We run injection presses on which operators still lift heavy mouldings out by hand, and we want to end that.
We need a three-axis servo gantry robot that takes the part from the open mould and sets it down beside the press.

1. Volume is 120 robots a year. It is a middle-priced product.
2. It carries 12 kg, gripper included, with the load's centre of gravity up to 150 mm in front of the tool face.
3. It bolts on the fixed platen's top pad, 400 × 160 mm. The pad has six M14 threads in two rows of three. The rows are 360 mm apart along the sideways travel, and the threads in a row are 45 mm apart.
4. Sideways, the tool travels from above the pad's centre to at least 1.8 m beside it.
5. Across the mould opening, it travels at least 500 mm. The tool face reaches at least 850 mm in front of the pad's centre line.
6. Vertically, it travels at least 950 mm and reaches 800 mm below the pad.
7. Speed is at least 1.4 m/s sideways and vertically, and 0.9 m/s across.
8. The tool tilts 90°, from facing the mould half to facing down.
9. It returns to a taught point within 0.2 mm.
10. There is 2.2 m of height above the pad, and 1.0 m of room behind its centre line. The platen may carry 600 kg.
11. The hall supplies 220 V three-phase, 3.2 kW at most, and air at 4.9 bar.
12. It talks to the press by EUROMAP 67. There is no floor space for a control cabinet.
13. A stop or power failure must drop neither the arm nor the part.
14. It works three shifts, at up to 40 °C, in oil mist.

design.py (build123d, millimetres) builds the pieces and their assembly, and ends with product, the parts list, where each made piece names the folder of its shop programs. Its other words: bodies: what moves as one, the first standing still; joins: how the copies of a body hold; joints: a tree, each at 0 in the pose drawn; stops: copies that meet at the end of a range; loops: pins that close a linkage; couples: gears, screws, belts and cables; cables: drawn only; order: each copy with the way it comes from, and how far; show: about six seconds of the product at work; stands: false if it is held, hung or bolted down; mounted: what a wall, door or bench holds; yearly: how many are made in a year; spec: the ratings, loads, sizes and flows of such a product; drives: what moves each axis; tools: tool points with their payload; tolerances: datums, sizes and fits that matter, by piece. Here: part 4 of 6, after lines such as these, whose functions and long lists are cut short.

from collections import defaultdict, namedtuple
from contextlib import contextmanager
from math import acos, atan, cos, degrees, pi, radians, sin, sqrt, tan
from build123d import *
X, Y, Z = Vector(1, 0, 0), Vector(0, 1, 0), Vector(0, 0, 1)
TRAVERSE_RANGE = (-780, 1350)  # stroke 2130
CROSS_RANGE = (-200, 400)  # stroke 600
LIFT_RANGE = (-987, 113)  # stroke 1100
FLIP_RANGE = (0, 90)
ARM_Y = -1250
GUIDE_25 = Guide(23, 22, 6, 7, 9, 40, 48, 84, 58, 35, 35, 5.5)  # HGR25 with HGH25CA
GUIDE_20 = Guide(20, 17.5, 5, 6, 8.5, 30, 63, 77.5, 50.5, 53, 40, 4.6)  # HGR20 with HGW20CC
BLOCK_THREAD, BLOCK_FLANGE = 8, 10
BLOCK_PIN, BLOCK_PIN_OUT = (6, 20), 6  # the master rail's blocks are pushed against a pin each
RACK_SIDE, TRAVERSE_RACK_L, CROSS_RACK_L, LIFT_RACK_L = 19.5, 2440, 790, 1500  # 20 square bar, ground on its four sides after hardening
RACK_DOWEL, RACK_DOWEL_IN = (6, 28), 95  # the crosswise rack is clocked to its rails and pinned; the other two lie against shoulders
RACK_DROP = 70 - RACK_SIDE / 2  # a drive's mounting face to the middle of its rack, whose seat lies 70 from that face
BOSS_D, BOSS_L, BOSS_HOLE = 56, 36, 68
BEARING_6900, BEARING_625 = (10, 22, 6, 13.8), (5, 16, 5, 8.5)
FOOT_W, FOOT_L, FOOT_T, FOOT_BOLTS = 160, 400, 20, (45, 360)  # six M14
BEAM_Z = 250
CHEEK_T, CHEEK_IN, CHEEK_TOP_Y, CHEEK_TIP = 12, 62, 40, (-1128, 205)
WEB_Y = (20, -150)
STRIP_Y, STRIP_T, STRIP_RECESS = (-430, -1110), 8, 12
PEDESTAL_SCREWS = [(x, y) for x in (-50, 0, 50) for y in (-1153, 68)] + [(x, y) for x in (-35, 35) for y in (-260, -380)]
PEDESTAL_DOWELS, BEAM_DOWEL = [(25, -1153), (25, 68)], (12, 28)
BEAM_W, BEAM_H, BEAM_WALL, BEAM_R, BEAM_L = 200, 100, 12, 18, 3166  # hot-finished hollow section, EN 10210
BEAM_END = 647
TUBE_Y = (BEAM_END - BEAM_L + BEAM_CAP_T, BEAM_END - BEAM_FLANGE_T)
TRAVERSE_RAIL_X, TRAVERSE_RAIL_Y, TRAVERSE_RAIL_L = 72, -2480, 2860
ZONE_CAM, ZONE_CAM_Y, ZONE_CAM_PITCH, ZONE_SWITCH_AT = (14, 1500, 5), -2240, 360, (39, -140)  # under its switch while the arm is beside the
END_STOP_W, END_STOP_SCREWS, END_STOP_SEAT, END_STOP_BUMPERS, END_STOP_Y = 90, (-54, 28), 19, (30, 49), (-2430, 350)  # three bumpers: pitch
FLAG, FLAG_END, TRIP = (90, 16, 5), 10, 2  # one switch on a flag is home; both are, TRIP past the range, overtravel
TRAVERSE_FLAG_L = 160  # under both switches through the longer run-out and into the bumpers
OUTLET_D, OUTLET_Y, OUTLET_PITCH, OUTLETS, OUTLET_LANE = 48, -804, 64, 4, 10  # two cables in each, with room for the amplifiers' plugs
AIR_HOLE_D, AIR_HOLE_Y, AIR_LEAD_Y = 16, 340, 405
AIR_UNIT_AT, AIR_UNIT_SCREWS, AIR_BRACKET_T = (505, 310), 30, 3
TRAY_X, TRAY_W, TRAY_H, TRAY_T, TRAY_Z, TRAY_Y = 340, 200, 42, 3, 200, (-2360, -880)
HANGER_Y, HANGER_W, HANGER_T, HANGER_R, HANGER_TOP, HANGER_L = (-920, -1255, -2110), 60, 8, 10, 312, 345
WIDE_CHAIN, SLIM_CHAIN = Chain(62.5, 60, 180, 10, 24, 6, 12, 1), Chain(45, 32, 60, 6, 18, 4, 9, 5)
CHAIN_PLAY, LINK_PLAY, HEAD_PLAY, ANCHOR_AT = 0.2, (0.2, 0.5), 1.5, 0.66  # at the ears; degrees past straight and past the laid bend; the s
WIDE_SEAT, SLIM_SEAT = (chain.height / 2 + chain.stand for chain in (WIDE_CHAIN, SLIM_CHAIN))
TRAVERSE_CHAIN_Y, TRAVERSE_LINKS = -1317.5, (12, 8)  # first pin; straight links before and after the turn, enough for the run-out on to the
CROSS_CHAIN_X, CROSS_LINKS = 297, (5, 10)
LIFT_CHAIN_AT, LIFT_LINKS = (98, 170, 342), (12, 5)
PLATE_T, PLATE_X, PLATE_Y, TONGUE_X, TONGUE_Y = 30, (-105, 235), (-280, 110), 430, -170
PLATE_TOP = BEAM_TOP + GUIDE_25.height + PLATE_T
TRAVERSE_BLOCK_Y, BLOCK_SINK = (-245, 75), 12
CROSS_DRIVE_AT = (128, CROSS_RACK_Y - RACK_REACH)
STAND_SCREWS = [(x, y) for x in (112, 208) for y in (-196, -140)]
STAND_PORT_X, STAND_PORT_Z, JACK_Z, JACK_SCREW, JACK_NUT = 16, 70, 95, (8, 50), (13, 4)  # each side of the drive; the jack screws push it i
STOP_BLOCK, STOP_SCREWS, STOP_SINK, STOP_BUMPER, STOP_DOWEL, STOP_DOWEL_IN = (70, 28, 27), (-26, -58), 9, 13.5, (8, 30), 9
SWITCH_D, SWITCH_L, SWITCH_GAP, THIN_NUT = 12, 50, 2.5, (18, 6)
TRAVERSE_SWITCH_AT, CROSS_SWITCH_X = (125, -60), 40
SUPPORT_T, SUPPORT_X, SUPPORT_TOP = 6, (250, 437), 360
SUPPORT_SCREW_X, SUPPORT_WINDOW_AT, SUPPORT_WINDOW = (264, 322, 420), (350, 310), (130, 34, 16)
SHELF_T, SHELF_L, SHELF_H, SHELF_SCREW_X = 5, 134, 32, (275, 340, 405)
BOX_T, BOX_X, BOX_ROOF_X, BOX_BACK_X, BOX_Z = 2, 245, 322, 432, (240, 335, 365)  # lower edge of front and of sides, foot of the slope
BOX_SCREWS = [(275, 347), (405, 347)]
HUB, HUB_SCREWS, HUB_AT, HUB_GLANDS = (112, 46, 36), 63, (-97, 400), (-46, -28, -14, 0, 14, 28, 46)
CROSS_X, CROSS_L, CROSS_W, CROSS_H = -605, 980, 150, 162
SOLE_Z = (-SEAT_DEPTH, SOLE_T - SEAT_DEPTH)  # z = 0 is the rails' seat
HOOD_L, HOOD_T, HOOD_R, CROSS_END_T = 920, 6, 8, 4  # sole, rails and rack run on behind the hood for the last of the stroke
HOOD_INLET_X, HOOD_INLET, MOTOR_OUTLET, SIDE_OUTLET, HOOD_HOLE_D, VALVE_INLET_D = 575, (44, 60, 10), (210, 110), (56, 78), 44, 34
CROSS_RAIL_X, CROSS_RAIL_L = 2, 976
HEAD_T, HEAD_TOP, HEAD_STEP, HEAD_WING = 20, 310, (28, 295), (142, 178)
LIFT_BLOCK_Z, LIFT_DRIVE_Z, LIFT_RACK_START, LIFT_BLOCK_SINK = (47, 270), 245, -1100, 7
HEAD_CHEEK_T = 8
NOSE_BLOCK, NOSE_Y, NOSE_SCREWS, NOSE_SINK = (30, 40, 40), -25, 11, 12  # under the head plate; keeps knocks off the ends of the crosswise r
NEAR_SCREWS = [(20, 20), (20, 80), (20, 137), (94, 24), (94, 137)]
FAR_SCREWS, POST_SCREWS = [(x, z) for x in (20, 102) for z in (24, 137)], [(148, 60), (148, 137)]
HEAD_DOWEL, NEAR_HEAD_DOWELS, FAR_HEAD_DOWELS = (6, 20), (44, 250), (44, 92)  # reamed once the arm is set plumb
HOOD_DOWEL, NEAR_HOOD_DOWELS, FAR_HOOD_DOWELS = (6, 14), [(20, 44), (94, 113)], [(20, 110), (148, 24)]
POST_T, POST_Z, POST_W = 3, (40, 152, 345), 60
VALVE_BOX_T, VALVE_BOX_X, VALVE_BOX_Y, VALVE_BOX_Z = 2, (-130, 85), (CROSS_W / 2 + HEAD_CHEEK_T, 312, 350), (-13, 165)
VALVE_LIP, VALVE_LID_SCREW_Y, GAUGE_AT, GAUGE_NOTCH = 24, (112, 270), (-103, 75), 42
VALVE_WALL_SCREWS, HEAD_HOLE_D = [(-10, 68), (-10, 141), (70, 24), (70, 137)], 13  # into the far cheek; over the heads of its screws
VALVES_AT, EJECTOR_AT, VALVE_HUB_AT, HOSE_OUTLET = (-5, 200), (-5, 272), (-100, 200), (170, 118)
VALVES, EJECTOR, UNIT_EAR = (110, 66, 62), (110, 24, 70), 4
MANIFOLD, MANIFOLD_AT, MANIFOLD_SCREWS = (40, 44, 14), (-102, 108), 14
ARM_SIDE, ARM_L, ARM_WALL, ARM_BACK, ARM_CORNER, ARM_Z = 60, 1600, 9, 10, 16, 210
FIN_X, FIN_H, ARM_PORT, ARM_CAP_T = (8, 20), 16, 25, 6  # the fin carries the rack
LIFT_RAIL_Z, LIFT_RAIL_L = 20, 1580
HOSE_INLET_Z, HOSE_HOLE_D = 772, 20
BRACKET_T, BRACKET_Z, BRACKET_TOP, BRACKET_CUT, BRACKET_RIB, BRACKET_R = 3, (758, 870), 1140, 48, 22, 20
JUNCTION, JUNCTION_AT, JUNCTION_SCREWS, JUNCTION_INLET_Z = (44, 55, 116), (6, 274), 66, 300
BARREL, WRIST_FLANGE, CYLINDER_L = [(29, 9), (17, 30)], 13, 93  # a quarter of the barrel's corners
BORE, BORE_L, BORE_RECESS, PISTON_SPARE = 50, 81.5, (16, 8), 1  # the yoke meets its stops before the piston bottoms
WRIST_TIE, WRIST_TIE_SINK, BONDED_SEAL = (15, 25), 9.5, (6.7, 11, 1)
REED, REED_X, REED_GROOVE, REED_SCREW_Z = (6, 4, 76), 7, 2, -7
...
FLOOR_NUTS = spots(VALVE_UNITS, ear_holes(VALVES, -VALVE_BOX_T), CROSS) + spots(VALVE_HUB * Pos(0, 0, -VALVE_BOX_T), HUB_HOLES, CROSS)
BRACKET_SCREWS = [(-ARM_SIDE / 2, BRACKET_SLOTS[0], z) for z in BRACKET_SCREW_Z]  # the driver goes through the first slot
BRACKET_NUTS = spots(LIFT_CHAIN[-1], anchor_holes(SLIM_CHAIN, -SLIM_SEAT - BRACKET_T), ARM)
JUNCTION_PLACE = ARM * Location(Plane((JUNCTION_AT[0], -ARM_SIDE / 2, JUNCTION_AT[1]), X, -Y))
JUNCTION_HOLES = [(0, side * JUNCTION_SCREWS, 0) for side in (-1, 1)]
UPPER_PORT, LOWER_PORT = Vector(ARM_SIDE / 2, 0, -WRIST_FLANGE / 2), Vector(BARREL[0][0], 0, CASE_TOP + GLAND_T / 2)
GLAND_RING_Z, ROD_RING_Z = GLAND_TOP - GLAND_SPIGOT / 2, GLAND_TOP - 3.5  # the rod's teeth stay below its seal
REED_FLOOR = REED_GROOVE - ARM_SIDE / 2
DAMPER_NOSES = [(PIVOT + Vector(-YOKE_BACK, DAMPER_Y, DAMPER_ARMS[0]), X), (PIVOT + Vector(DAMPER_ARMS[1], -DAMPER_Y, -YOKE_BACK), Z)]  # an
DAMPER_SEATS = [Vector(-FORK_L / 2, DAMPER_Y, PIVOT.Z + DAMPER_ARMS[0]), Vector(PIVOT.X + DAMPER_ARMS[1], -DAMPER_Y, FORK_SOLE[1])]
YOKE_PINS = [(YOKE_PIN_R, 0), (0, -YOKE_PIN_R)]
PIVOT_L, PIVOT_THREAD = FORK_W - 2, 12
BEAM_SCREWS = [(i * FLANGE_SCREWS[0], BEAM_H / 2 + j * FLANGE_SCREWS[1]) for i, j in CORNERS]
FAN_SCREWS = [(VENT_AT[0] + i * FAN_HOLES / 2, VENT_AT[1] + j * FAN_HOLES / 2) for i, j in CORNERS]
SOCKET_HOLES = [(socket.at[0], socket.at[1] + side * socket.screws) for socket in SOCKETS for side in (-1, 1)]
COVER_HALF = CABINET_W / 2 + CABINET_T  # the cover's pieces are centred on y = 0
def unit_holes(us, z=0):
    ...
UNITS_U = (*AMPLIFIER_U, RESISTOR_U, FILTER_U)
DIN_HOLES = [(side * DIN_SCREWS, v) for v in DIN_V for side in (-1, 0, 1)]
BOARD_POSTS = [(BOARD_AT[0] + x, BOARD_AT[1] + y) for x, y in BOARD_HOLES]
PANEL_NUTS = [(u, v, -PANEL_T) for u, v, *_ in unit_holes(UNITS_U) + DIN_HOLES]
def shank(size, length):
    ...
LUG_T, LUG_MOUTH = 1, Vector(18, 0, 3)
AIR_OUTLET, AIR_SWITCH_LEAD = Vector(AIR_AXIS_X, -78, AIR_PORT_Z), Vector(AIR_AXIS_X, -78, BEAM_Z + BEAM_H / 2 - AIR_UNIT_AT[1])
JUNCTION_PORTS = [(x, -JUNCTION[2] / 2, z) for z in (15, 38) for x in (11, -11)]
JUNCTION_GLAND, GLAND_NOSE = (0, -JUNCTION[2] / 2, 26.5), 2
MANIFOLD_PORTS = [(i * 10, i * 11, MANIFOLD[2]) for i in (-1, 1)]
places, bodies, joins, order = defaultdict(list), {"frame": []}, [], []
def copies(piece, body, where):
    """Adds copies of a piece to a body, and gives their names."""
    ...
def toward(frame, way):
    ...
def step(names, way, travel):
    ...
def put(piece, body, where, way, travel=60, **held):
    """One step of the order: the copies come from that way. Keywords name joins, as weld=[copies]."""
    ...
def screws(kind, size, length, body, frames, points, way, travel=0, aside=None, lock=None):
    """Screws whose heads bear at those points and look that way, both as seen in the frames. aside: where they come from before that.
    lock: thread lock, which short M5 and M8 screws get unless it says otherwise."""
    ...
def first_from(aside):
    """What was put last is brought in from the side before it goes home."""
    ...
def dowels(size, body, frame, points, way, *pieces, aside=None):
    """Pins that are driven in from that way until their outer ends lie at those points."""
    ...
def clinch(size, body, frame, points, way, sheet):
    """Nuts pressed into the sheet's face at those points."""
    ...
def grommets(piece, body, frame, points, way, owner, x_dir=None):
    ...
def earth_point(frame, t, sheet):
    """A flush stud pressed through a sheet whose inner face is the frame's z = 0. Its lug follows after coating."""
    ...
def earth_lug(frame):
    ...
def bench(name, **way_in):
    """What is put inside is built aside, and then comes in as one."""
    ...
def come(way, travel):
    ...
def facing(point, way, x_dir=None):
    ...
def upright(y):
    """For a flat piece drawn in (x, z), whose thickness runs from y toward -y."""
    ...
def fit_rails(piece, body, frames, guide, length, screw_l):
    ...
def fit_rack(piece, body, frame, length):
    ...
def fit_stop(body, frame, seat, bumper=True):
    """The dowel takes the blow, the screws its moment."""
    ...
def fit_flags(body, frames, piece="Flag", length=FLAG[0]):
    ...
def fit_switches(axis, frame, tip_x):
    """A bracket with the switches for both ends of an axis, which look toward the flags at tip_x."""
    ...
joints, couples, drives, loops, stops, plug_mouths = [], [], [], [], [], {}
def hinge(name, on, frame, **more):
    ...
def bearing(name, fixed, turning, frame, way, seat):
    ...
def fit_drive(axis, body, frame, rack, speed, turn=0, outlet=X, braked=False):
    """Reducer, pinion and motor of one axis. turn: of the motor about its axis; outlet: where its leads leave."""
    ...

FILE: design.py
def fit_chain(axis, kind, frames, fixed, moving, last_seat=-1):
    """Two end links screwed down, and the free links snapped in between them, each on its own hinge.
    The pull of the axis swings a link from shoulder to shoulder as the bend rolls past. A lying chain rests on those shoulders; the upright one stays where the motor's brake holds its axis."""
    chain, links, *_ = CHAINS[axis]
    holder = next((drive["by"] for drive in drives if drive["joint"] == axis and drive["brake"]), "load")
    screw_l, ends = 12 if chain is WIDE_CHAIN else 16, []
    for piece, body, frame, seat in ((f"{kind} chain foot", fixed, frames[0], -1), (f"{kind} chain head", moving, frames[-1], last_seat)):
        ends.append(put(piece, body, frame, toward(frame, -seat * Y), 15))
        screws("Button", 5, screw_l, body, frame, anchor_holes(chain, seat * (chain.height / 2 - chain.bar_t)), -seat * Y)
    before, neighbour = fixed, ends[0]
    for k, (frame, turn) in enumerate(zip(frames[1:-1], chain_turns(chain, links)), 1):
        link, (count, other, (least, most)) = f"{axis} link {k}", link_swing(axis, k)
        copy = copies(f"{kind} chain link", link, frame)
        low, high = (round(share * 180 / chain.joints + play - turn, 1) for share, play in ((least, -LINK_PLAY[0] * (k > 1)), (most, LINK_PLAY[1])))  # the first link lies on its seat
        if chain_pose(axis, SHOWN[axis])[link]:
            low, high = (low, 0) if turn else (0, high)
        rolled_to = {joint: angle for joint, angle in chain_pose(axis, count).items() if joint not in (axis, link, f"{axis} link {other}")} if most > least else {}
        hinge(link, before, frame, range=[low, high], holds_by=holder, **({"after": rolled_to} if rolled_to else {}))
        stops.extend({"joint": link, "at": angle, "between": [*copy, neighbour]} for angle in (low, high) if most - least == 1)
        order.append({"put": copy, "in_place": "opened"})  # its sides are sprung over the pins
        before, neighbour = link, copy[0]
    loops.append({"between": [before, moving], "at": frames[-1].position, "axis": toward(frames[-1], Z)})


HERE = Location()
LIFT_LEADS = (-X).rotate(Axis.Z, -25)

# ---------------------------------------------------------------- pedestal and beam: MAG fillet welds, stress relief, seats ground, then paint with the seats masked
foot = put("Foot", "frame", HERE, Z)
webs = [put("Pedestal web", "frame", Pos(0, 0, FOOT_T) * upright(y), Z, weld=[foot]) for y in WEB_Y]
cheeks = [put(piece, "frame", facing((x, 0, FOOT_T), X, Y), way, weld=[foot, *webs]) for piece, x, way in (("Pedestal cheek", -CHEEK_IN - CHEEK_T, -X), ("Rear cheek", CHEEK_IN, X))]
STRIP_Z = FOOT_T + (-FOOT_L / 2 - STRIP_Y[0]) * tan(GUSSET_SLOPE) + STRIP_RECESS
put("Gusset strip", "frame", Pos(0, STRIP_Y[0], STRIP_Z) * Rot(-degrees(GUSSET_SLOPE), 0, 0), Z, 200, weld=cheeks)
pedestal_top = put("Pedestal top", "frame", Pos(0, 0, FOOT_T + CHEEK_H), Z, weld=cheeks)
with bench("beam", **come(Z, 100)):
    tube = put("Traverse beam", "frame", BEAM, Z)
    put("Beam cap", "frame", BEAM * upright(TUBE_Y[0]), -Y, weld=[tube])
    beam_flange = put("Beam flange", "frame", BEAM * upright(BEAM_END), Y, weld=[tube])
    put("Traverse datum", "frame", DATUM, Z, weld=[tube])
grommets("Beam grommet", "frame", BEAM, BEAM_OUTLETS, X, tube)
grommets("Air grommet", "frame", BEAM, AIR_HOLES, X, tube)
screws("Cap", 12, 35, "frame", HERE, [(x, y, FOOT_T + CHEEK_H) for x, y in PEDESTAL_SCREWS if y < 0], -Z, travel=200)
screws("Cap", 12, 35, "frame", HERE, [(x, y, FOOT_T + CHEEK_H) for x, y in PEDESTAL_SCREWS if y > 0], -Z, aside=Y * 200)
for x, y in PEDESTAL_DOWELS:
    dowels(BEAM_DOWEL, "frame", HERE, [(x, y, FOOT_T + CHEEK_H)], -Z, pedestal_top, tube, aside=Y * (200 if y > 0 else -200))
fit_rails("Traverse rail", "frame", TRAVERSE_RAILS, GUIDE_25, TRAVERSE_RAIL_L, 25)
traverse_rack = fit_rack("Traverse rack", "frame", TRAVERSE_RACK, TRAVERSE_RACK_L)
fit_flags("frame", TRAVERSE_FLAGS, "Traverse flag", TRAVERSE_FLAG_L)
put("Zone cam", "frame", ZONE, Z, 20)
screws("Sunk", 5, 20, "frame", ZONE, zone_cam_holes(ZONE_CAM[2]), Z)

# ---------------------------------------------------------------- traverse carriage
for frame in sorted(TRAVERSE_BLOCKS, key=lambda frame: -frame.position.Y):
    put("Traverse block", "carriage", frame, -Y, frame.position.Y - TRAVERSE_RAIL_Y + GUIDE_25.block_l)
zone_switch = CARRIAGE * Pos(*ZONE_SWITCH_AT, ZONE.position.Z + ZONE_CAM[2] + SWITCH_GAP - PLATE_TOP)
with bench("carriage plate", **come(Z, 60)):
    carriage_plate = put("Carriage plate", "carriage", CARRIAGE, Z)
    dowels(BLOCK_PIN, "carriage", CARRIAGE, [(x, y, -PLATE_T - BLOCK_PIN_OUT) for x, y in TRAVERSE_PINS], -Z, carriage_plate)
    dowels(BLOCK_PIN, "carriage", CARRIAGE, [(x, y, BLOCK_PIN_OUT) for x, y in CROSS_PINS], Z, carriage_plate)
    put("Proximity switch", "carriage", zone_switch, -Z, 30)
    put("Thin nut", "carriage", CARRIAGE * Pos(*ZONE_SWITCH_AT, -PLATE_T - THIN_NUT[1]), -Z, 40)
screws("Cap", 6, 25, "carriage", TRAVERSE_BLOCKS, block_holes(GUIDE_25, GUIDE_25.height + PLATE_T - BLOCK_SINK), Z)
for frame in END_STOPS:
    dowels(BEAM_DOWEL, "frame", frame, end_stop_dowel(BEAM_DOWEL[1] - BEAM_WALL), Z, tube)
    put("End stop", "frame", frame, Z)
    screws("Cap", 12, 30, "frame", frame, end_stop_holes(END_STOP_SEAT), Z)
    put("Bumper", "frame", [frame * facing(stud, X) for stud in END_STOP_STUDS], toward(frame, X), 20)
traverse_switches = fit_switches("traverse", TRAVERSE_SWITCHES, BEAM_W / 2 + FLAG[2] + SWITCH_GAP - TRAVERSE_SWITCH_AT[0])
cross_switches = fit_switches("cross", CROSS_SWITCHES, PLATE_Y[1] - CROSS_W / 2 - FLAG[2] - SWITCH_GAP)
put("Drive stand", "carriage", CARRIAGE, Z)
screws("Cap", 8, 35, "carriage", CARRIAGE, [(x, y, 9 - PLATE_T) for x, y in STAND_SCREWS], -Z)
put("Cross block", "carriage", CROSS_BLOCKS, Z)
screws("Cap", 5, 20, "carriage", CROSS_BLOCKS, block_holes(GUIDE_20, GUIDE_20.height - BLOCK_FLANGE), -Z)
fit_stop("carriage", CROSS_STOP, carriage_plate, bumper=False)

# ---------------------------------------------------------------- crosswise beam: stitch welds, stress relief, seats ground, then paint with the seats masked
with bench("crosswise beam", **come(-X, 600)):
    sole = put("Cross sole", "cross", CROSS, Z)
    hood = put("Cross hood", "cross", CROSS, Z, weld=[sole])
    put("Cross end", "cross", CROSS * facing((HOOD_L, 0, SOLE_Z[1]), X, Y), X, weld=[sole, hood])
    put("Cross datum", "cross", CROSS * Pos(0, CROSS_DATUM_Y, SOLE_Z[0]), -Z, weld=[sole])
    fit_rails("Cross rail", "cross", CROSS_RAILS, GUIDE_20, CROSS_RAIL_L, 16)
    cross_rack = fit_rack("Cross rack", "cross", CROSS_RACK, CROSS_RACK_L)
    dowels(RACK_DOWEL, "cross", CROSS_RACK, rack_dowels(RACK_SIDE / 2), Z, cross_rack, sole)
    fit_flags("cross", CROSS_FLAGS)
for frame in CROSS_DOGS:
    fit_stop("cross", frame, sole)
fit_drive("traverse", "carriage", TRAVERSE_DRIVE, traverse_rack, 1600)
fit_drive("cross", "carriage", CROSS_DRIVE, cross_rack, 1100, turn=-90)
JACK_TIP_Y = CROSS_DRIVE_AT[1] - sqrt((BOSS_D / 2) ** 2 - (STAND_PORT_X - shank(*JACK_SCREW)[1][0] / 2) ** 2)  # on the reducer's boss
put("Jack screw", "carriage", [CARRIAGE * facing((x, JACK_TIP_Y - JACK_SCREW[1], JACK_Z), -Y) for x, _ in STAND_PORTS], -Y, 55)
put("Jack nut", "carriage", [CARRIAGE * facing((x, y, JACK_Z), -Y) for x, y in STAND_PORTS], -Y, 15)

# ---------------------------------------------------------------- head
with bench("head", **come(-X, 60)):
    head_plate = put("Head plate", "cross", CROSS, -X)
    dowels(BLOCK_PIN, "cross", CROSS * Pos(-BLOCK_PIN_OUT, 0, 0), LIFT_PINS, -X, head_plate)
    put("Lift block", "cross", LIFT_BLOCKS, -X)
    screws("Cap", 6, 20, "cross", LIFT_BLOCKS, block_holes(GUIDE_25, GUIDE_25.height + HEAD_T - LIFT_BLOCK_SINK), Z)
    lift_switch_reach = RACK_DROP - RACK_SIDE / 2 - FLAG[2] - SWITCH_GAP
    lift_switches = [CROSS * facing((-lift_switch_reach, LIFT_SWITCH_Y, z), X) for z in LIFT_SWITCH_Z]
    put("Proximity switch", "cross", lift_switches, X, 60)
    put("Thin nut", "cross", [tip * Pos(0, 0, lift_switch_reach - HEAD_T - THIN_NUT[1]) for tip in lift_switches], -X, 40)
    anvil = put("Anvil", "cross", CROSS, -X, 20)
    screws("Cap", 8, 30, "cross", CROSS * Pos(-STOP_SINK, 0, 0), ANVIL_HOLES, X)
    dowels(STOP_DOWEL, "cross", CROSS, [ANVIL_DOWEL], X, head_plate, anvil)
    put("Nose block", "cross", CROSS, -Z, 20)
    screws("Cap", 6, 40, "cross", CROSS * Pos(0, 0, NOSE_SINK - NOSE_BLOCK[2]), NOSE_HOLES, -Z)
NEAR_FACE, FAR_FACE = -CROSS_W / 2 - HEAD_CHEEK_T, CROSS_W / 2 + HEAD_CHEEK_T
for piece, y, face, way, head_screws, hood_screws, head_pins, hood_pins in (("Near cheek", -CROSS_W / 2, NEAR_FACE, -Y, HEAD_SCREWS, NEAR_SCREWS, NEAR_PINS, NEAR_HOOD_DOWELS),
                                                                            ("Far cheek", FAR_FACE, FAR_FACE, Y, HEAD_SCREWS[:2], FAR_SCREWS, FAR_PINS, FAR_HOOD_DOWELS)):
    cheek = put(piece, "cross", CROSS * upright(y), way)
    screws("Button", 6, 20, "cross", CROSS, on_wall(head_screws, face), way)
    screws("Button", 6, 16, "cross", CROSS, on_wall(hood_screws, face), way)
    dowels(HEAD_DOWEL, "cross", CROSS, on_wall(head_pins, face), way, cheek, head_plate)
    dowels(HOOD_DOWEL, "cross", CROSS, on_wall(hood_pins, face), way, cheek, hood)
grommets("Hood grommet", "cross", CROSS, on_wall([MOTOR_OUTLET], CROSS_W / 2), Y, hood)
grommets("Hood window grommet", "cross", CROSS, [(HOOD_INLET_X, 0, CROSS_H)], Z, hood, X)

# ---------------------------------------------------------------- valve box: TIG seams, then powder
with bench("valve box", **come(Y, 60)):
    valve_box = put("Valve box", "cross", CROSS, Y)
    clinch(4, "cross", CROSS, FLOOR_NUTS, -Z, valve_box)
    for piece, x, z, inward in zip(("Valve box front", "Valve box back"), VALVE_BOX_X, LID_SCREW_Z, (X, -X)):
        inner = x + 2 * VALVE_BOX_T * inward.X
        with bench(piece.lower(), **come(-inward, 30)):
            end_wall = put(piece, "cross", CROSS * facing((min(inner, inner - VALVE_BOX_T * inward.X), 0, 0), X, Y), -inward, weld=[valve_box])
            clinch(4, "cross", CROSS, [(inner, y, z) for y in VALVE_LID_SCREW_Y], inward, end_wall)
screws("Button", 6, 8, "cross", CROSS, on_wall(VALVE_WALL_SCREWS, FAR_FACE + VALVE_BOX_T), Y)
grommets("Valve inlet grommet", "cross", CROSS, on_wall([SIDE_OUTLET], FAR_FACE + VALVE_BOX_T), Y, valve_box)
for piece, frame, holes in (("Valves", VALVE_UNITS[0], ear_holes(VALVES)), ("Ejector", VALVE_UNITS[1], ear_holes(EJECTOR)), ("Sensor hub", VALVE_HUB, HUB_HOLES)):
    put(piece, "cross", frame, Z, 180)
    screws("Button", 4, 8, "cross", frame * Pos(0, 0, UNIT_EAR), holes, Z)
GAUGE = CROSS * facing((GAUGE_AT[0], VALVE_BOX_Y[1], GAUGE_AT[1]), Y)
put("Vacuum gauge", "cross", GAUGE, Y, 20)
put("Thin nut", "cross", GAUGE * Pos(0, 0, -VALVE_BOX_T - THIN_NUT[1]), -Y, 15)
with bench("valve lid", **come(Y, 280)):
    clinch(4, "cross", CROSS, MANIFOLD_NUTS, -Z, put("Valve lid", "cross", CROSS, Y))
grommets("Valve outlet grommet", "cross", CROSS, [(VALVE_BOX_X[1] - VALVE_BOX_T, *HOSE_OUTLET)], X, end_wall)
screws("Button", 4, 6, "cross", CROSS, [(VALVE_BOX_X[0], y, LID_SCREW_Z[0]) for y in VALVE_LID_SCREW_Y], -X)
screws("Button", 4, 6, "cross", CROSS, [(VALVE_BOX_X[1], y, LID_SCREW_Z[1]) for y in VALVE_LID_SCREW_Y], X)
put("Manifold", "cross", MANIFOLD_PLACE, Z, 30)
screws("Cap", 4, 20, "cross", MANIFOLD_PLACE * Pos(0, 0, MANIFOLD[2]), MANIFOLD_HOLES, Z)
put("Brass elbow", "cross", [MANIFOLD_PLACE * facing(port, Z, Y) for port in MANIFOLD_PORTS], Z, 20)

# ---------------------------------------------------------------- arm
with bench("arm", **come(Z, 600)):
    arm = put("Arm", "arm", ARM, Z)
    fit_rails("Lift rail", "arm", [LIFT_RAIL], GUIDE_25, LIFT_RAIL_L, 25)
    lift_rack = put("Lift rack", "arm", LIFT_RACK, Y)
    screws("Button", 5, 25, "arm", LIFT_RACK, rack_holes(LIFT_RACK_L, FIN_X[0] - FIN_X[1] - RACK_SIDE / 2), -Z)
    fit_flags("arm", LIFT_FLAGS)
    put("Arm cap", "arm", ARM * Pos(0, 0, ARM_L), Z)
    screws("Sunk", 5, 16, "arm", ARM, square(ARM_PORT, ARM_PORT, ARM_L + ARM_CAP_T), Z)
for frame in LIFT_STOPS:
    fit_stop("arm", frame, arm)
fit_drive("lift", "cross", LIFT_DRIVE, lift_rack, 1600, outlet=LIFT_LEADS, braked=True)
with bench("post", **come(Y, 60)):
    clinch(5, "cross", CROSS, POST_NUTS, X, put("Chain post", "cross", CROSS, Y))
screws("Button", 6, 20, "cross", CROSS, on_wall(POST_SCREWS, FAR_FACE + POST_T), Y)
grommets("Arm grommet", "arm", ARM, [(-ARM_SIDE / 2, 0, HOSE_INLET_Z)], -X, arm)
grommets("Arm grommet", "arm", ARM, [(0, -ARM_SIDE / 2, JUNCTION_INLET_Z)], -Y, arm)
with bench("bracket", **come(-X, 60)):
    clinch(5, "arm", ARM, BRACKET_NUTS, -X, put("Chain bracket", "arm", ARM, -X))
screws("Button", 5, 12, "arm", ARM * Pos(-BRACKET_T, 0, 0), BRACKET_SCREWS, -X, travel=80)
put("Junction box", "arm", JUNCTION_PLACE, -Y)
screws("Button", 5, 12, "arm", JUNCTION_PLACE * Pos(0, 0, UNIT_EAR), JUNCTION_HOLES, Z)
put("Hose union", "arm", [JUNCTION_PLACE * facing(port, -Y) for port in JUNCTION_PORTS], -Z, 20)

# ---------------------------------------------------------------- wrist
WRIST = ARM * Pos(PIVOT)
PORTS = [ARM * facing(port, X, -Y) for port in (UPPER_PORT, LOWER_PORT)]
REED_PLACE = ARM * facing((REED_X, REED_FLOOR, REED_SCREW_Z), -Y, X)
with bench("wrist", **come(-Z, 60)):
    gland = put("Wrist gland", "arm", ARM, Z)
    put("Rod seal", "arm", ARM * Pos(0, 0, ROD_RING_Z), Z, 20)
    put("Piston seal", "arm", ARM * Pos(0, 0, GLAND_RING_Z), Z, 20)
    rod = put("Rack rod", "piston", ARM, -Z, 40)  # plain end first, so that no tooth passes the seal
    piston = put("Piston", "piston", ARM * Pos(0, 0, PISTON_Z), Z, 20)
    put("Bonded seal", "piston", ARM * Pos(0, 0, PISTON_Z + PISTON_T), Z, 10)
    screws("Cap", 6, 20, "piston", ARM, [(0, 0, PISTON_Z + PISTON_T + BONDED_SEAL[2])], Z, lock=True)
    put("Magnet", "piston", ARM * Pos(*MAGNET_AT, PISTON_Z + PISTON_T - MAGNET[1]), Z, 10, glue=[piston])
    put("Piston seal", "piston", ARM * Pos(0, 0, PISTON_Z + PISTON_T / 2), Z, 20)
    fork = put("Wrist fork", "arm", ARM, -Z, 130)
    cylinder = put("Wrist cylinder", "arm", ARM, Z, 40)
    screws("Cap", 4, 100, "arm", ARM, square(*WRIST_TIE, -WRIST_TIE_SINK), Z)
    ROLLER = ARM * Pos(ROLLER_X, 0, ROLLER_Z) * Rot(90, 0, 0)
    roller = step(copies("Roller outer ring", "roller", ROLLER * Pos(0, 0, -BEARING_625[2] / 2)) + copies("Roller inner ring", "arm", ROLLER * Pos(0, 0, -BEARING_625[2] / 2)), X, 30)
    put("Roller bush", "arm", ROLLER * Pos(0, 0, -FORK_GAP / 2), X, 30)
    put("Roller sleeve", "arm", ROLLER * Pos(0, 0, BEARING_625[2] / 2), -Y, 30)
    put("Large washer", "arm", ROLLER * Pos(0, 0, FORK_W / 2 + SLEEVE_PROUD), -Y, 10)
    screws("Button", 5, 50, "arm", ROLLER, [(0, 0, FORK_W / 2 + SLEEVE_PROUD + 1.2)], Z, lock=True)
    put("Reed switch", "arm", REED_PLACE, -Y, 10)
    screws("Cap", 3, 8, "arm", REED_PLACE, [(0, 0, REED[1])], Z)
    put("Flow control", "arm", PORTS, X, 15)
for corner in square(ARM_PORT, ARM_PORT, -WRIST_FLANGE):  # each is brought in from the side, above the fork
    screws("Cap", 5, 25, "arm", ARM, [corner], -Z, aside=Y * corner[1] * 2)
dampers = []
for (tip, way), seat in zip(DAMPER_NOSES, DAMPER_SEATS):  # each is screwed in or out to set its end of the flip, and locked
    dampers.append(put("Shock absorber", "arm", ARM * facing(tip, way, Y), -way, DAMPER_L))
    put("Thin nut", "arm", ARM * facing(seat, -way, Y), -way, 40)
AXLE = WRIST * Rot(90, 0, 0)
with bench("yoke", **come(-X, 50)):
    yoke = put("Yoke", "flip", WRIST, -X)
    flip_pinion = put("Flip pinion", "flip", AXLE, X)
    put("Yoke pin", "flip", [AXLE * Pos(*pin, -12) for pin in YOKE_PINS], -Y, 30, press=[flip_pinion, yoke])
with bench("pivot", **come(-Y, 65)):  # the near bearing is pressed against the pin's head first; a stepped drift then takes both home
    near_ring = bearing("Pivot bearing", "arm", "flip", AXLE * Pos(0, 0, PIVOT_L / 2 - BEARING_6900[2]), Y, fork)
    pivot_pin = put("Pivot pin", "flip", AXLE * Pos(0, 0, -PIVOT_L / 2), -Y, 65, press=[flip_pinion, near_ring])
joins.append([bearing("Pivot bearing", "arm", "flip", AXLE * Pos(0, 0, -PIVOT_L / 2), Y, fork), pivot_pin, "press"])
put("Pivot washer", "flip", AXLE * Pos(0, 0, -PIVOT_L / 2 - 1.6), Y, 10)
screws("Button", 6, 12, "flip", AXLE, [(0, 0, -PIVOT_L / 2 - 1.6)], -Z, lock=True)
TOOL = WRIST * facing((-YOKE_FACE, 0, 0), -X, -Y)
tool_plate = put("Tool plate", "flip", TOOL, -X, 20)
screws("Cap", 5, 12, "flip", TOOL, square(*TOOL_SCREWS, TOOL_PLATE[0] - 5.2), Z)
TOOL_ELBOWS = [TOOL * facing((TOOL_PLATE[1] / 2, y, TOOL_PLATE[0] / 2), X, -Z) for y in TOOL_PORTS]
put("Air elbow", "flip", TOOL_ELBOWS, -Y, 10)

# ---------------------------------------------------------------- supports, rear box, tray and chains
for y, face, way in ((TONGUE_Y, SUPPORT_Y[0], -Y), (SUPPORT_Y[1], SUPPORT_Y[1], Y)):
    support = put("Rear support", "carriage", CARRIAGE * upright(y), way)
    grommets("Support grommet", "carriage", CARRIAGE, on_wall([SUPPORT_WINDOW_AT], face - SUPPORT_T * way.Y), -way, support, X)
    screws("Cap", 8, 20, "carriage", CARRIAGE, on_wall(SUPPORT_SCREWS, face), way)
put("Chain shelf", "carriage", SHELF, -Y)
screws("Button", 5, 12, "carriage", CARRIAGE, [(x, SUPPORT_Y[0] - SHELF_T, SHELF_SCREW_Z) for x in SHELF_SCREW_X], -Y)
with bench("rear box", **come(Z, 260)):
    rear_box = put("Rear box", "carriage", CARRIAGE, Z)
    clinch(5, "carriage", CARRIAGE, ROOF_NUTS, Z, rear_box)
    clinch(4, "carriage", CARRIAGE, REAR_HUB_NUTS, -X, rear_box)
for face, way in ((SUPPORT_Y[0] - BOX_T, -Y), (SUPPORT_Y[1] + BOX_T, Y)):
    screws("Button", 5, 8, "carriage", CARRIAGE, on_wall(BOX_SCREWS, face), way)
put("Sensor hub", "carriage", REAR_HUB, X)
screws("Button", 4, 8, "carriage", REAR_HUB * Pos(0, 0, UNIT_EAR), HUB_HOLES, Z)
put("Hanger", "frame", [Pos(BEAM_W / 2, y, TRAY_Z - HANGER_T) for y in HANGER_Y], -Z, 130)
screws("Cap", 8, 20, "frame", Pos(HANGER_T, 0, 0), HANGER_HOLES, X)
with bench("tray", **come(Z, 50)):
    tray = put("Tray", "frame", TRAY, Z)
    put("Tray stud", "frame", [TRAY * facing((x, y, TRAY_T), -Z) for x, y, _ in TRAY_HOLES], Z, 25, press=[tray])
    clinch(5, "frame", TRAY, TRAY_NUTS, -Z, tray)
for piece, z in (("Tray washer", -HANGER_T), ("Lock nut", -HANGER_T - 1)):
    put(piece, "frame", [TRAY * facing((x, y, z), -Z) for x, y, _ in TRAY_HOLES], -Z, 15)
put("Air unit", "frame", AIR_UNIT, X)
screws("Button", 6, 12, "frame", AIR_UNIT * Pos(AIR_BRACKET_T, 0, 0), AIR_UNIT_HOLES, X)
fit_chain("traverse", "Wide", TRAVERSE_CHAIN, "frame", "carriage", last_seat=1)
fit_chain("cross", "Slim", CROSS_CHAIN, "carriage", "cross")
fit_chain("lift", "Slim", LIFT_CHAIN, "cross", "arm")

# ---------------------------------------------------------------- cabinet: TIG seams, then powder
OUTSIDE = CABINET * Pos(0, CABINET_W, 0)
COVER = CABINET * Pos(0, CABINET_W / 2, 0)

EARTHS = {"backplate": PANEL * Pos(*EARTH_AT) * Rot(0, 0, 180), "shell": CABINET * Pos(*SHELL_EARTH), "cover": COVER * facing((*COVER_EARTH, CABINET_H), -Z, X),
          "beam": CABINET * facing((BEAM_EARTH[0], CABINET_T + STIFFENER_T, BEAM_EARTH[1]), Y, X)}
with bench("cabinet", **come(Y, 60)):
    shell = put("Cabinet shell", "frame", CABINET, Z)
    put("Backplate standoff", "frame", [PANEL * Pos(u, v, -PANEL_T - PANEL_STANDOFF) for u, v in PANEL_SCREWS], X, 20, press=[shell])
    earth_point(EARTHS["shell"], CABINET_T, shell)
    for piece, y, inner, outer, way in (("Near wall", CABINET_T, CABINET_T, 0, -Y), ("Far wall", CABINET_W, CABINET_W - CABINET_T, CABINET_W, Y)):
        with bench(piece.lower(), **come(way, 60)):  # the nuts are pressed in while the wall lies flat
            side = put(piece, "frame", CABINET * upright(y), way, weld=[shell])
            clinch(5, "frame", CABINET, on_wall(COVER_SCREWS, inner), -way, side)
            if way == Y:
                clinch(4, "frame", CABINET, on_wall(SOCKET_HOLES, inner), -way, side)
                clinch(4, "frame", CABINET, on_wall(FAN_SCREWS, outer), way, side)
            put("Vent hood", "frame", CABINET * facing(Vector(VENT_AT[0], outer, VENT_AT[1]) + way * VENT_HOOD[2], -way, way.cross(Z)), way, weld=[side])
    put("Stiffener", "frame", CABINET * upright(CABINET_T + STIFFENER_T), Y, 5)
    first_from(-X * 450)
    screws("Button", 6, 16, "frame", CABINET, on_wall(STIFFENER_SCREWS + RIM_SCREWS, 0), -Y)
    earth_lug(EARTHS["shell"])
screws("Cap", 10, 30, "frame", CABINET, on_wall(BEAM_SCREWS, CABINET_T + STIFFENER_T), Y)
put("Cable lug", "frame", EARTHS["beam"], Y, 15)
screws("Button", 5, 8, "frame", EARTHS["beam"], [(0, 0, LUG_T)], Z)
grommets("Cabinet grommet", "frame", CABINET, [(0, CABINET_T + STIFFENER_T, BEAM_H / 2)], Y, beam_flange, X)
FAN_PLACE = OUTSIDE * facing((VENT_AT[0], -CABINET_T, VENT_AT[1]), -Y, X)
put("Fan", "frame", FAN_PLACE, -Y)
screws("Button", 4, 30, "frame", FAN_PLACE, square(FAN_HOLES / 2, FAN_HOLES / 2, FAN[1]), Z)
with bench("backplate", **come(-X, 420)):
    backplate = put("Backplate", "frame", PANEL, -X)
    put("Board standoff", "frame", [PANEL * Pos(*at, -PANEL_T) for at in BOARD_POSTS], X, 20, press=[backplate])
    clinch(4, "frame", PANEL, PANEL_NUTS, -Z, backplate)
    earth_point(EARTHS["backplate"], PANEL_T, backplate)
    earth_lug(EARTHS["backplate"])
    din_rails = [put("DIN rail", "frame", PANEL * Pos(0, v), -X) for v in DIN_V]
    screws("Button", 4, 6, "frame", PANEL * Pos(0, 0, DIN_T), DIN_HOLES, Z)
    for piece, us in (("Servo amplifier", AMPLIFIER_U), ("Braking resistor", [RESISTOR_U]), ("Noise filter", [FILTER_U])):
        put(piece, "frame", [PANEL * Pos(u, UNIT_V) for u in us], -X)
    screws("Button", 4, 10, "frame", PANEL, unit_holes(UNITS_U, UNIT_EAR), Z)
    for piece, us in (("Breaker", [BREAKER_U]), ("Contactor", CONTACTOR_U), ("Safety relay", [SAFETY_U]), ("Power supply", [SUPPLY_U]), ("Brake relay", [BRAKE_RELAY_U]), ("Motion controller", [CONTROLLER_U])):
        put(piece, "frame", [PANEL * Pos(u, DIN_V[0]) for u in us], -X, snap=din_rails[:1])
    for piece, u in (("Terminal block", TERMINALS_U), ("Press interface", INTERFACE_U)):
        put(piece, "frame", PANEL * Pos(u, DIN_V[1]), -X, snap=din_rails[1:])
    BOARD_PLACE = PANEL * Pos(*BOARD_AT, BOARD_STANDOFF - PANEL_T)
    put("IO board", "frame", BOARD_PLACE, -X)
    screws("Cap", 3, 8, "frame", BOARD_PLACE * Pos(0, 0, BOARD[2]), BOARD_HOLES, Z)
screws("Button", 5, 12, "frame", PANEL, PANEL_SCREWS, Z, lock=False)
PENDANT, PRESS_LINK, MAINS = (OUTSIDE * facing((socket.at[0], 0, socket.at[1]), Y, -X) for socket in SOCKETS)
for piece, place in (("Pendant socket", PENDANT), ("Press socket", PRESS_LINK), ("Panel socket", MAINS)):
    put(piece, "frame", place, Y, 30)
screws("Button", 4, 8, "frame", OUTSIDE, on_wall(SOCKET_HOLES, UNIT_EAR), Y)
ISOLATOR = OUTSIDE * facing((MAIN_SWITCH_AT[0], -CABINET_T, MAIN_SWITCH_AT[1]), Y, -X)
put("Main switch", "frame", ISOLATOR, -Y, 20)
put("Switch handle", "frame", ISOLATOR * Pos(0, 0, CABINET_T), Y, 20)
STOP_BUTTON = OUTSIDE * facing((STOP_BUTTON_AT[0], 0, STOP_BUTTON_AT[1]), Y)
put("Stop button", "frame", STOP_BUTTON, Y)
put("Button nut", "frame", STOP_BUTTON * Pos(0, 0, -CABINET_T - 6), -Y)
with bench("cover", path=[Z * HOOK_LIFT, -X * 120]):
    cover = put("Cabinet cover", "frame", COVER, -X)
    for way in (-Y, Y):
        put("Cover stud", "frame", COVER * facing(Vector(HOOK_AT[0], 0, HOOK_AT[1]) + way * COVER_HALF, -way), way, 15, press=[cover])
    with bench("cover top", **come(Z, 60)):
        earth_point(EARTHS["cover"], CABINET_T, put("Cover top", "frame", COVER * Pos(0, 0, CABINET_H), Z, weld=[cover]))
    put("Cover chin", "frame", COVER * Pos(COVER_X[0], 0, COVER_KNEE) * Rot(0, 90 - degrees(CHIN_ANGLE), 0), -X, weld=[cover])
    earth_lug(EARTHS["cover"])
for y, way in ((-CABINET_T, -Y), (CABINET_W + CABINET_T, Y)):
    screws("Button", 5, 8, "frame", CABINET, on_wall(COVER_SCREWS, y), way, lock=False)

# ---------------------------------------------------------------- axes
FLIP_RATIO = radians(FLIP_R)  # mm of the piston a degree
PISTON_STROKE = FLIP_RANGE[1] * FLIP_RATIO
joints[:0] = [
    {"name": "traverse", "type": "slide", "on": "frame", "moves": "carriage", "at": CARRIAGE.position, "axis": Y, "range": TRAVERSE_RANGE},
    {"name": "cross", "type": "slide", "on": "carriage", "moves": "cross", "at": (CARRIAGE * Pos(0, 0, GUIDE_20.height)).position, "axis": X, "range": CROSS_RANGE},
    {"name": "lift", "type": "slide", "on": "cross", "moves": "arm", "at": LIFT_BLOCKS[0].position, "axis": Z, "range": LIFT_RANGE},
    {"name": "flip", "type": "hinge", "on": "arm", "moves": "flip", "at": WRIST.position, "axis": -Y, "range": FLIP_RANGE},
    {"name": "piston", "type": "slide", "on": "arm", "moves": "piston", "at": (ARM * Pos(0, 0, PISTON_Z)).position, "axis": Z, "range": [0, PISTON_STROKE]},
]
hinge("roller", "arm", ROLLER)
couples.append({"follows": "flip", "drive": "piston", "ratio": 1 / FLIP_RATIO, "between": [flip_pinion, rod]})
couples.append({"follows": "roller", "drive": "piston", "ratio": -degrees(2 / BEARING_625[1]), "between": [roller, rod], "friction": True})
PISTON_FORCE = AIR_BAR / 10 * pi / 4 * BORE**2  # the full bore raises the load
drives.append({"joint": "piston", "by": [cylinder, piston], "rated": round(0.9 * PISTON_FORCE), "peak": round(PISTON_FORCE), "speed": 110})
stops += [{"joint": "flip", "at": angle, "between": [yoke, damper]} for angle, damper in zip(FLIP_RANGE, dampers)]

# ================================================================ cables and hoses
# Rails
#   220 V three-phase, 20 A: mains socket, lockable main switch, breaker, noise filter, contactors K1 and K2 in series, the three amplifiers.
#   DC link, 310 to 380 V: joined across the three amplifiers by 2 x 2.5 mm2, so that the one braking resistor takes what any axis feeds back.
#     The resistor's thermal switch opens an input of the safety relay, which then stops the robot and drops K1 and K2.
#   24 V, 5 A: power supply, fed after the breaker. It feeds the controller, the safety relay, the press interface, the I/O board, and through the board the brake, valves, sensors and fan.
#   5 V, 0.5 A: made on the I/O board for its own logic.
#   Air, 4.9 bar: lockable shut-off, filter regulator and check valve on the beam, 8 mm hose to the valves.
# Drivers and inputs
#   Each motor (7.6 A rated, 23 A peak): its own amplifier, by a 4 x 2.5 mm2 power cable; each encoder: the same amplifier, by an 8 mm screened cable.
#   Lift brake (24 V, 0.8 A): the board's brake output, a contact of the safety relay and the brake relay in series, by the two extra cores of the lift motor's power cable.
#     The lift amplifier's own brake output holds the brake relay, so its fault closes the brake at once.
#   Six axis switches, the reed switch, the vacuum switch and the gripper's sensors: the board's opto inputs and the controller's spare ones, by two terminal boxes and the 25-core trunk; the pressure switch by its own lead.
#   Valves and ejector (24 V, 40 mA a coil): two valves on the board's four outputs, the third and the ejector on the controller's valve outputs, by the same trunk; their common plus passes a contact of the safety relay.
#     Each valve has two coils and stays as it is without power; the ejector sucks without power.
#   Fan (24 V, 0.17 A): the board's fan plug. Spare inputs and outputs: the terminal block.
#   Safety relay, two channels each: the cabinet's stop button, the pendant's stop button and enabling switch, the press's stop and guard contacts.
#     Its signal output opens the controller's quick-stop input at once, the amplifiers brake, and 0.2 s later it drops K1, K2, the brake and the valves;
#     an amplifier without mains shorts its motor. It comes back only on the pendant's reset key, and only if the mirror contacts of K1 and K2 have closed.
#   Mould area free: a potential-free contact of the safety relay, closed while the arm-up switch or the zone switch is on; both reach it by their own cores of the trunk.
#   The other EUROMAP 67 signals: the press interface's relays and optocouplers, worked by the board's press plug and the controller.
#   Earth: from the mains socket to the backplate's stud; from the terminal block to shell, cover and beam, each on its own stud or screw; to each motor in its power cable.
cables = []
LEAD, WIRE, HOSE, EARTH = "#cfd2cc rubber", "black rubber", "#2a2623 rubber", "#9bbf2a rubber"
CHAIN_FRAMES = {"traverse": (WIDE_CHAIN, TRAVERSE_CHAIN), "cross": (SLIM_CHAIN, CROSS_CHAIN), "lift": (SLIM_CHAIN, LIFT_CHAIN)}


def at(frame, point):
    return (frame * Pos(Vector(point))).position


def run(body, frame, *corners):
    """A stretch that is tied to one body. Tuples are points in the frame."""
    return body, [corner if isinstance(corner, Vector) else at(frame, corner) for corner in corners]


def rounded(body, corners, r):
    ways = [(b - a).normalized() for a, b in zip(corners, corners[1:])]
    through = [[body, corners[0], ways[0]]]
    for corner, before, after in zip(corners[1:], ways, ways[1:]):
        reach = r * tan(radians(before.get_angle(after)) / 2)
        through += [[body, corner - before * reach, before], [body, corner + after * reach, after]]
    through.append([body, corners[-1], ways[-1]])
    return [point for point, following in zip(through, through[1:]) if (point[1] - following[1]).length > 2] + through[-1:]


def in_chain(axis, lane):
    chain, frames = CHAIN_FRAMES[axis]
    return [[f"{axis} link {k}", at(frame, (chain.pitch / 2, 0, lane)), toward(frame, X)] for k, frame in enumerate(frames[1:-1], 1)]


def cable(d, finish, *stretches):
    through = [point for stretch in stretches for point in (rounded(*stretch, 3.2 * d) if isinstance(stretch, tuple) else stretch)]
    cables.append({"d": d, "finish": finish, "through": through})


def into(plug, reach):
    return at(plug, (reach, 0, 0)), plug.position


def board_plug(name, up=0):
    return at(BOARD_PLACE, (*BOARD_PLUGS[name], BOARD[2] + BOARD_PLUG_H + up))


# ---------------------------------------------------------------- from the cabinet to the carriage, each in its own lane
BEAM_MID, TRAY_MID = BEAM_Z + BEAM_H / 2, TRAY_Z + TRAY_T + WIDE_SEAT
BEAM_LANES, TRAY_LANES = (-42, -28, -14, 0, 14, 28, 42, 61), (272, 288, 304, 320, 336, 352, 368, 392)
CROSS_LANES = {"power": -17, "encoder": -6, "trunk": 4, "air": 15}
HEAD_Y, HEAD_Z = TRAVERSE_CHAIN[-1].position.Y + WIDE_CHAIN.pitch / 2, TRAVERSE_CHAIN[-1].position.Z
WINDOW_Z, RISER_X = PLATE_TOP + SUPPORT_WINDOW_AT[1], BOX_X + 13


def to_carriage(lane, *start):
    """Along the inside of the beam, out of its rear wall, down into the tray and through the wide chain."""
    x, outlet_y, tray_x = BEAM_LANES[lane], OUTLET_Y + lane // 2 * OUTLET_PITCH + both(2 * OUTLET_LANE)[lane % 2], TRAY_LANES[lane]
    return (run("frame", HERE, *start, (x, outlet_y, BEAM_MID), (tray_x, outlet_y, BEAM_MID), (tray_x, TRAY_Y[1], BEAM_MID), (tray_x, TRAY_Y[1] - 150, TRAY_MID), (tray_x, TRAVERSE_CHAIN_Y + 20, TRAY_MID)),
            in_chain("traverse", TRAY_X - tray_x))


def from_amplifier(lane):
    socket = at(PANEL, (AMPLIFIER_U[2 - lane // 2] - 22 + 24 * (lane % 2), UNIT_V - 50 + 60 * (lane % 2), AMPLIFIER[1]))
    return to_carriage(lane, socket, (BEAM_LANES[lane], socket.Y, socket.Z), (BEAM_LANES[lane], socket.Y, BEAM_MID))


def off_chain(lane, *corners):
    return run("carriage", HERE, (TRAY_LANES[lane], HEAD_Y, HEAD_Z), *corners)


def through_window(lane, *corners):
    x = TRAY_LANES[lane]
    return off_chain(lane, (x, HEAD_Y + 30, HEAD_Z), (x, HEAD_Y + 85, WINDOW_Z), *corners)


def up_to_chain(name, z):
    y, top = ARM_Y + CROSS_LANES[name], CROSS_CHAIN[0].position.Z
    return (RISER_X, y, z), (RISER_X, y, top), (CROSS_CHAIN_X + 5, y, top)


def along_hood(name, z, x, *corners):
    """Through the slim chain, down into the crosswise beam and forward to x."""
    y, top = CROSS_LANES[name], CROSS_H + SLIM_SEAT
    return in_chain("cross", y), run("cross", CROSS, (HOOD_INLET_X + 80, y, top), (HOOD_INLET_X, y, top), (HOOD_INLET_X, y, z), (x, y, z), *corners)


def rear_gland(k, x=None):
    """A gland of the rear box's terminal box, or the point at x before it."""
    mouth = at(REAR_HUB, (HUB_GLANDS[k], 0, HUB[2]))
    return Vector(x or mouth.X, mouth.Y, mouth.Z)


def valve_gland(k, z=VALVE_FLOOR + HUB[2]):
    return VALVE_HUB_AT[0], VALVE_HUB_AT[1] + HUB_GLANDS[k], z


POWER_D, BRAKE_POWER_D, ENCODER_D, TRUNK_D, AIR_D = 11, 13, 8, 10, 8
cable(POWER_D, LEAD, *from_amplifier(0), off_chain(0, (272, -1474, HEAD_Z), (200, -1488, 675), (72, -1520, 675), (72, -1628, 690), *into(plug_mouths["traverse", "Power plug"], 37)))
cable(ENCODER_D, LEAD, *from_amplifier(1), off_chain(1, (288, -1476, HEAD_Z), (225, -1490, 743), (55, -1510, 743), (55, -1596, 730), *into(plug_mouths["traverse", "Encoder plug"], 28)))
cable(POWER_D, LEAD, *from_amplifier(2), off_chain(2, (304, -1460, HEAD_Z), (222, -1460, HEAD_Z), *into(plug_mouths["cross", "Power plug"], 44)))
cable(ENCODER_D, LEAD, *from_amplifier(3), off_chain(3, (320, -1444, HEAD_Z), (230, -1444, 769), *into(plug_mouths["cross", "Encoder plug"], 40)))
cable(BRAKE_POWER_D, LEAD, *from_amplifier(4), through_window(4, (336, -1370, WINDOW_Z), *up_to_chain("power", 750)),
      *along_hood("power", MOTOR_OUTLET[1], 202, (202, 165, MOTOR_OUTLET[1]), (150, 165, 310), *into(plug_mouths["lift", "Power plug"], 48)))
cable(ENCODER_D, LEAD, *from_amplifier(5), through_window(5, (352, -1355, WINDOW_Z), *up_to_chain("encoder", 715)),
      *along_hood("encoder", MOTOR_OUTLET[1], 218, (218, 175, MOTOR_OUTLET[1]), (178, 175, 290), *into(plug_mouths["lift", "Encoder plug"], 70)))
TRUNK_END = board_plug("robot")
cable(TRUNK_D, WIRE, *to_carriage(6, TRUNK_END, (120, TRUNK_END.Y, TRUNK_END.Z), (BEAM_LANES[6], TRUNK_END.Y - 60, BEAM_MID)), through_window(6, (368, rear_gland(0).Y, WINDOW_Z), rear_gland(0, 368), rear_gland(0)))
cable(TRUNK_D, WIRE, run("carriage", HERE, rear_gland(6), rear_gland(6, 324), (324, ARM_Y + CROSS_LANES["trunk"], 780), *up_to_chain("trunk", 780)),
      *along_hood("trunk", SIDE_OUTLET[1] - 4, 49, (49, 140, SIDE_OUTLET[1] - 4), valve_gland(0, SIDE_OUTLET[1] - 4), valve_gland(0)))
AIR_START = at(AIR_UNIT, AIR_OUTLET)
cable(AIR_D, HOSE, *to_carriage(7, AIR_START, AIR_START - Y * 25, (AIR_START.X, AIR_HOLE_Y, BEAM_MID), (BEAM_LANES[7], AIR_HOLE_Y, BEAM_MID)),
      through_window(7, (392, -1330, WINDOW_Z), *up_to_chain("air", 690)), *along_hood("air", SIDE_OUTLET[1] - 4, 63, (63, 122, SIDE_OUTLET[1] - 4), (10, 122, 12), (10, VALVES_AT[1] - VALVES[1] / 2, 12)))

# ---------------------------------------------------------------- switches and valves
UNDER_PLATE, FAR_RISER_X, FAR_RISER_Y, FAR_RISER_PITCH, OVER_HUB = PLATE_TOP - PLATE_T - 10, 304, -1090, 12, 850


def to_rear_hub(k, *start):
    """Up behind the far support, in through its window and across the rear box to a gland. start ends behind that support."""
    x, (*_, y, z) = FAR_RISER_X + FAR_RISER_PITCH * (k - 1), start[-1]
    cable(4, WIRE, run("carriage", HERE, *start, (x, y, z), (x, y, WINDOW_Z), (x, -1180, WINDOW_Z), (x, -1200, OVER_HUB), (x, rear_gland(k).Y, OVER_HUB), rear_gland(k, x), rear_gland(k)))


for k, tip in enumerate(traverse_switches):
    tail, x = at(tip, (0, 0, SWITCH_L)), 200 - 10 * k
    to_rear_hub(1 + k, tail, (x, tail.Y, tail.Z), (x, tail.Y, UNDER_PLATE), (x, FAR_RISER_Y - 16 + 8 * k, UNDER_PLATE))
to_rear_hub(3, at(zone_switch, (0, 0, SWITCH_L)), at(CARRIAGE, (*ZONE_SWITCH_AT, 10)), (60, -1350, PLATE_TOP + 10), (250, -1350, PLATE_TOP + 10), (285, -1335, PLATE_TOP + 10), (285, -1335, UNDER_PLATE - 10),
            (285, FAR_RISER_Y, UNDER_PLATE - 10))
for k, tip in enumerate(cross_switches):
    tail = at(tip, (0, 0, SWITCH_L))
    to_rear_hub(4 + k, tail, (tail.X, FAR_RISER_Y + 16 - 8 * k, tail.Z))
for k, (tip, z) in enumerate(zip(lift_switches, LIFT_SWITCH_Z)):
    x, y = 50 + 6 * k, -6 * k
    cable(4, WIRE, run("cross", CROSS, at(tip, (0, 0, SWITCH_L)), (22, LIFT_SWITCH_Y, z), (22, y, 86), (x, y, 86), (x, 115 + 10 * k, 86), valve_gland(1 + k, 96), valve_gland(1 + k)))
VALVE_TOP, EJECTOR_TOP = VALVE_FLOOR + VALVES[2], VALVE_FLOOR + EJECTOR[2]
cable(4, WIRE, run("cross", CROSS, valve_gland(5), valve_gland(5, 69), (-50, 222, 69), (-50, 222, VALVE_TOP)))
cable(4, WIRE, run("cross", CROSS, valve_gland(6), valve_gland(6, 91), (-20, EJECTOR_AT[1], 91), (-20, EJECTOR_AT[1], EJECTOR_TOP)))
cable(6, HOSE, run("cross", CROSS, (10, VALVES_AT[1] + VALVES[1] / 2, 12), (10, EJECTOR_AT[1] - EJECTOR[1] / 2, 12)))
cable(4, HOSE, run("cross", CROSS, (-50, EJECTOR_AT[1], EJECTOR_TOP), (-50, EJECTOR_AT[1], GAUGE_AT[1]), (GAUGE_AT[0], EJECTOR_AT[1], GAUGE_AT[1]), at(GAUGE, (0, 0, -12))))
cable(6, HOSE, run("cross", CROSS, (-35, 180, VALVE_TOP), (-35, 180, 130), (*MANIFOLD_AT, 130), MANIFOLD_PLACE.position))


# ---------------------------------------------------------------- down the arm
def to_junction(d, finish, start, lane, shift, port):
    """Up the post, through the chain, into the arm and out of it into the junction box. shift: its place in the bundle."""
    (u, v), x, y, front = shift, LIFT_CHAIN_AT[0], LIFT_CHAIN_AT[1] + lane, BRACKET_X + SLIM_SEAT
    first, end = at(CROSS, start), at(JUNCTION_PLACE, Vector(port) + Y * 12)
    rise = Vector(first.X, first.Y, at(CROSS, (0, 0, HOSE_OUTLET[1] + (14 if finish == WIRE else -18))).Z)
    cable(d, finish, run("cross", CROSS, first, rise, (55, y, HOSE_OUTLET[1]), (x, y, HOSE_OUTLET[1]), (x, y, LIFT_CHAIN_AT[2] - 20)), in_chain("lift", -lane),
          run("arm", ARM, at(LIFT_CHAIN[-1], (20, 0, -lane)), (front - u, y, HOSE_INLET_Z + v + BRACKET_CUT), (front - u, y - BRACKET_CUT, HOSE_INLET_Z + v), (front - u, -u, HOSE_INLET_Z + v),
              (v, -u, HOSE_INLET_Z + v), (v, -u, JUNCTION_INLET_Z + u), (v, -45 - port[2] / 2, JUNCTION_INLET_Z + u), end + Z * 25, end))


def to_tool(elbow):
    return [["flip", at(elbow, (reach, 0, 7)), -X] for reach in (26, 14)]


to_junction(4, WIRE, valve_gland(4), 0, (0, 0), JUNCTION_GLAND)  # reed switch and the gripper's sensors
to_junction(4, HOSE, (-15, 176, VALVE_TOP), -14, (-4, 4), JUNCTION_PORTS[0])  # flip, both ways
to_junction(4, HOSE, (-15, 190, VALVE_TOP), -7, (4, 4), JUNCTION_PORTS[2])
to_junction(4, HOSE, (22, 222, VALVE_TOP), 7, (4, -4), JUNCTION_PORTS[3])  # pressure
to_junction(4, HOSE, (25, EJECTOR_AT[1], EJECTOR_TOP), 14, (-4, -4), JUNCTION_PORTS[1])  # vacuum
UNION_TIPS = [at(JUNCTION_PLACE, Vector(port) - Y * 34) for port in JUNCTION_PORTS]
GLAND_TIP = at(JUNCTION_PLACE, Vector(JUNCTION_GLAND) - Y * GLAND_NOSE)
for tip, port, y in ((UNION_TIPS[0], PORTS[0], -40), (UNION_TIPS[2], PORTS[1], -48)):
    mouth = at(port, (14, 0, 7))
    cable(4, HOSE, run("arm", ARM, tip, tip - Z * 30, (12, y, 100), (34, y, 20), Vector(mouth.X, ARM_Y + y, mouth.Z), mouth))
cable(3, WIRE, run("arm", ARM, GLAND_TIP, GLAND_TIP - Z * 62, (REED_X - 6, -36, 90), (REED_X, -46, REED_SCREW_Z - 14), at(REED_PLACE, (0, -14, REED[1]))))
cable(4, HOSE, run("arm", ARM, UNION_TIPS[1], UNION_TIPS[1] - Z * 30, (-1, -44, 95), (27, -56, 10), (27, -56, -140), (10, -50, -160)), to_tool(TOOL_ELBOWS[0]))
cable(4, HOSE, run("arm", ARM, UNION_TIPS[3], UNION_TIPS[3] - Z * 30, (-3, -54, 95), (20, -62, 10), (20, -66, -150), (0, -72, -160)), to_tool(TOOL_ELBOWS[1]))


# ---------------------------------------------------------------- in the cabinet, in the backplate's frame
def wire(d, *corners, finish=WIRE):
    cable(d, finish, run("frame", PANEL, *corners))


def din(u, size, side, w=40):
    """The terminals on the upper (1) or lower (-1) side of a device on the upper rail."""
    return u, DIN_V[0] + side * size[1] / 2, w


def link(d, a, b, v):
    """From one terminal to another by way of the level v."""
    a, b = (point if isinstance(point, Vector) else at(PANEL, point) for point in (a, b))
    wire(d, a, Vector(a.X, a.Y, BEAM_Z + v), Vector(b.X, b.Y, BEAM_Z + v), b)


def from_socket(d, socket, shift, *corners, finish=WIRE):
    wire(d, at(socket, (0, shift, -16)), at(socket, (0, shift, -55)), *corners, finish=finish)


def nose(u, size, v=DIN_V[0], w=None):
    """A terminal on a device's front, or the point at w over it."""
    return u, v, w or size[2]


def to_lug(name):
    return at(EARTHS[name], LUG_MOUTH + X * 20), at(EARTHS[name], LUG_MOUTH)


UNIT_LOW, UNIT_HIGH, TERMINAL_HIGH = UNIT_V - UNIT_H / 2, UNIT_V + UNIT_H / 2, DIN_V[1] + TERMINALS[1] / 2
SWITCH_REAR = at(ISOLATOR, (0, 0, -MAIN_SWITCH[2]))
from_socket(10, MAINS, 8, at(ISOLATOR, (0, -MAIN_SWITCH[1] / 2, CABINET_T - 55)))
wire(8, SWITCH_REAR, SWITCH_REAR - Y * 30, (BREAKER_U, 200, 40), din(BREAKER_U, BREAKER, -1))
from_socket(4, MAINS, -14, (EARTH_AT[0] - 38, EARTH_AT[1], 120), *to_lug("backplate"), finish=EARTH)
for name, *way in (("shell", (-80, 25, 24)), ("beam", (-20, 30, 24), (195, 30, 130)), ("cover", (-40, 20, 24), (60, 20, 330), (60, 540, 330))):
    wire(4, (way[0][0], DIN_V[1] - TERMINALS[1] / 2, 24), *way, *to_lug(name), finish=EARTH)
wire(8, din(BREAKER_U, BREAKER, 1), (BREAKER_U, UNIT_LOW, 40))
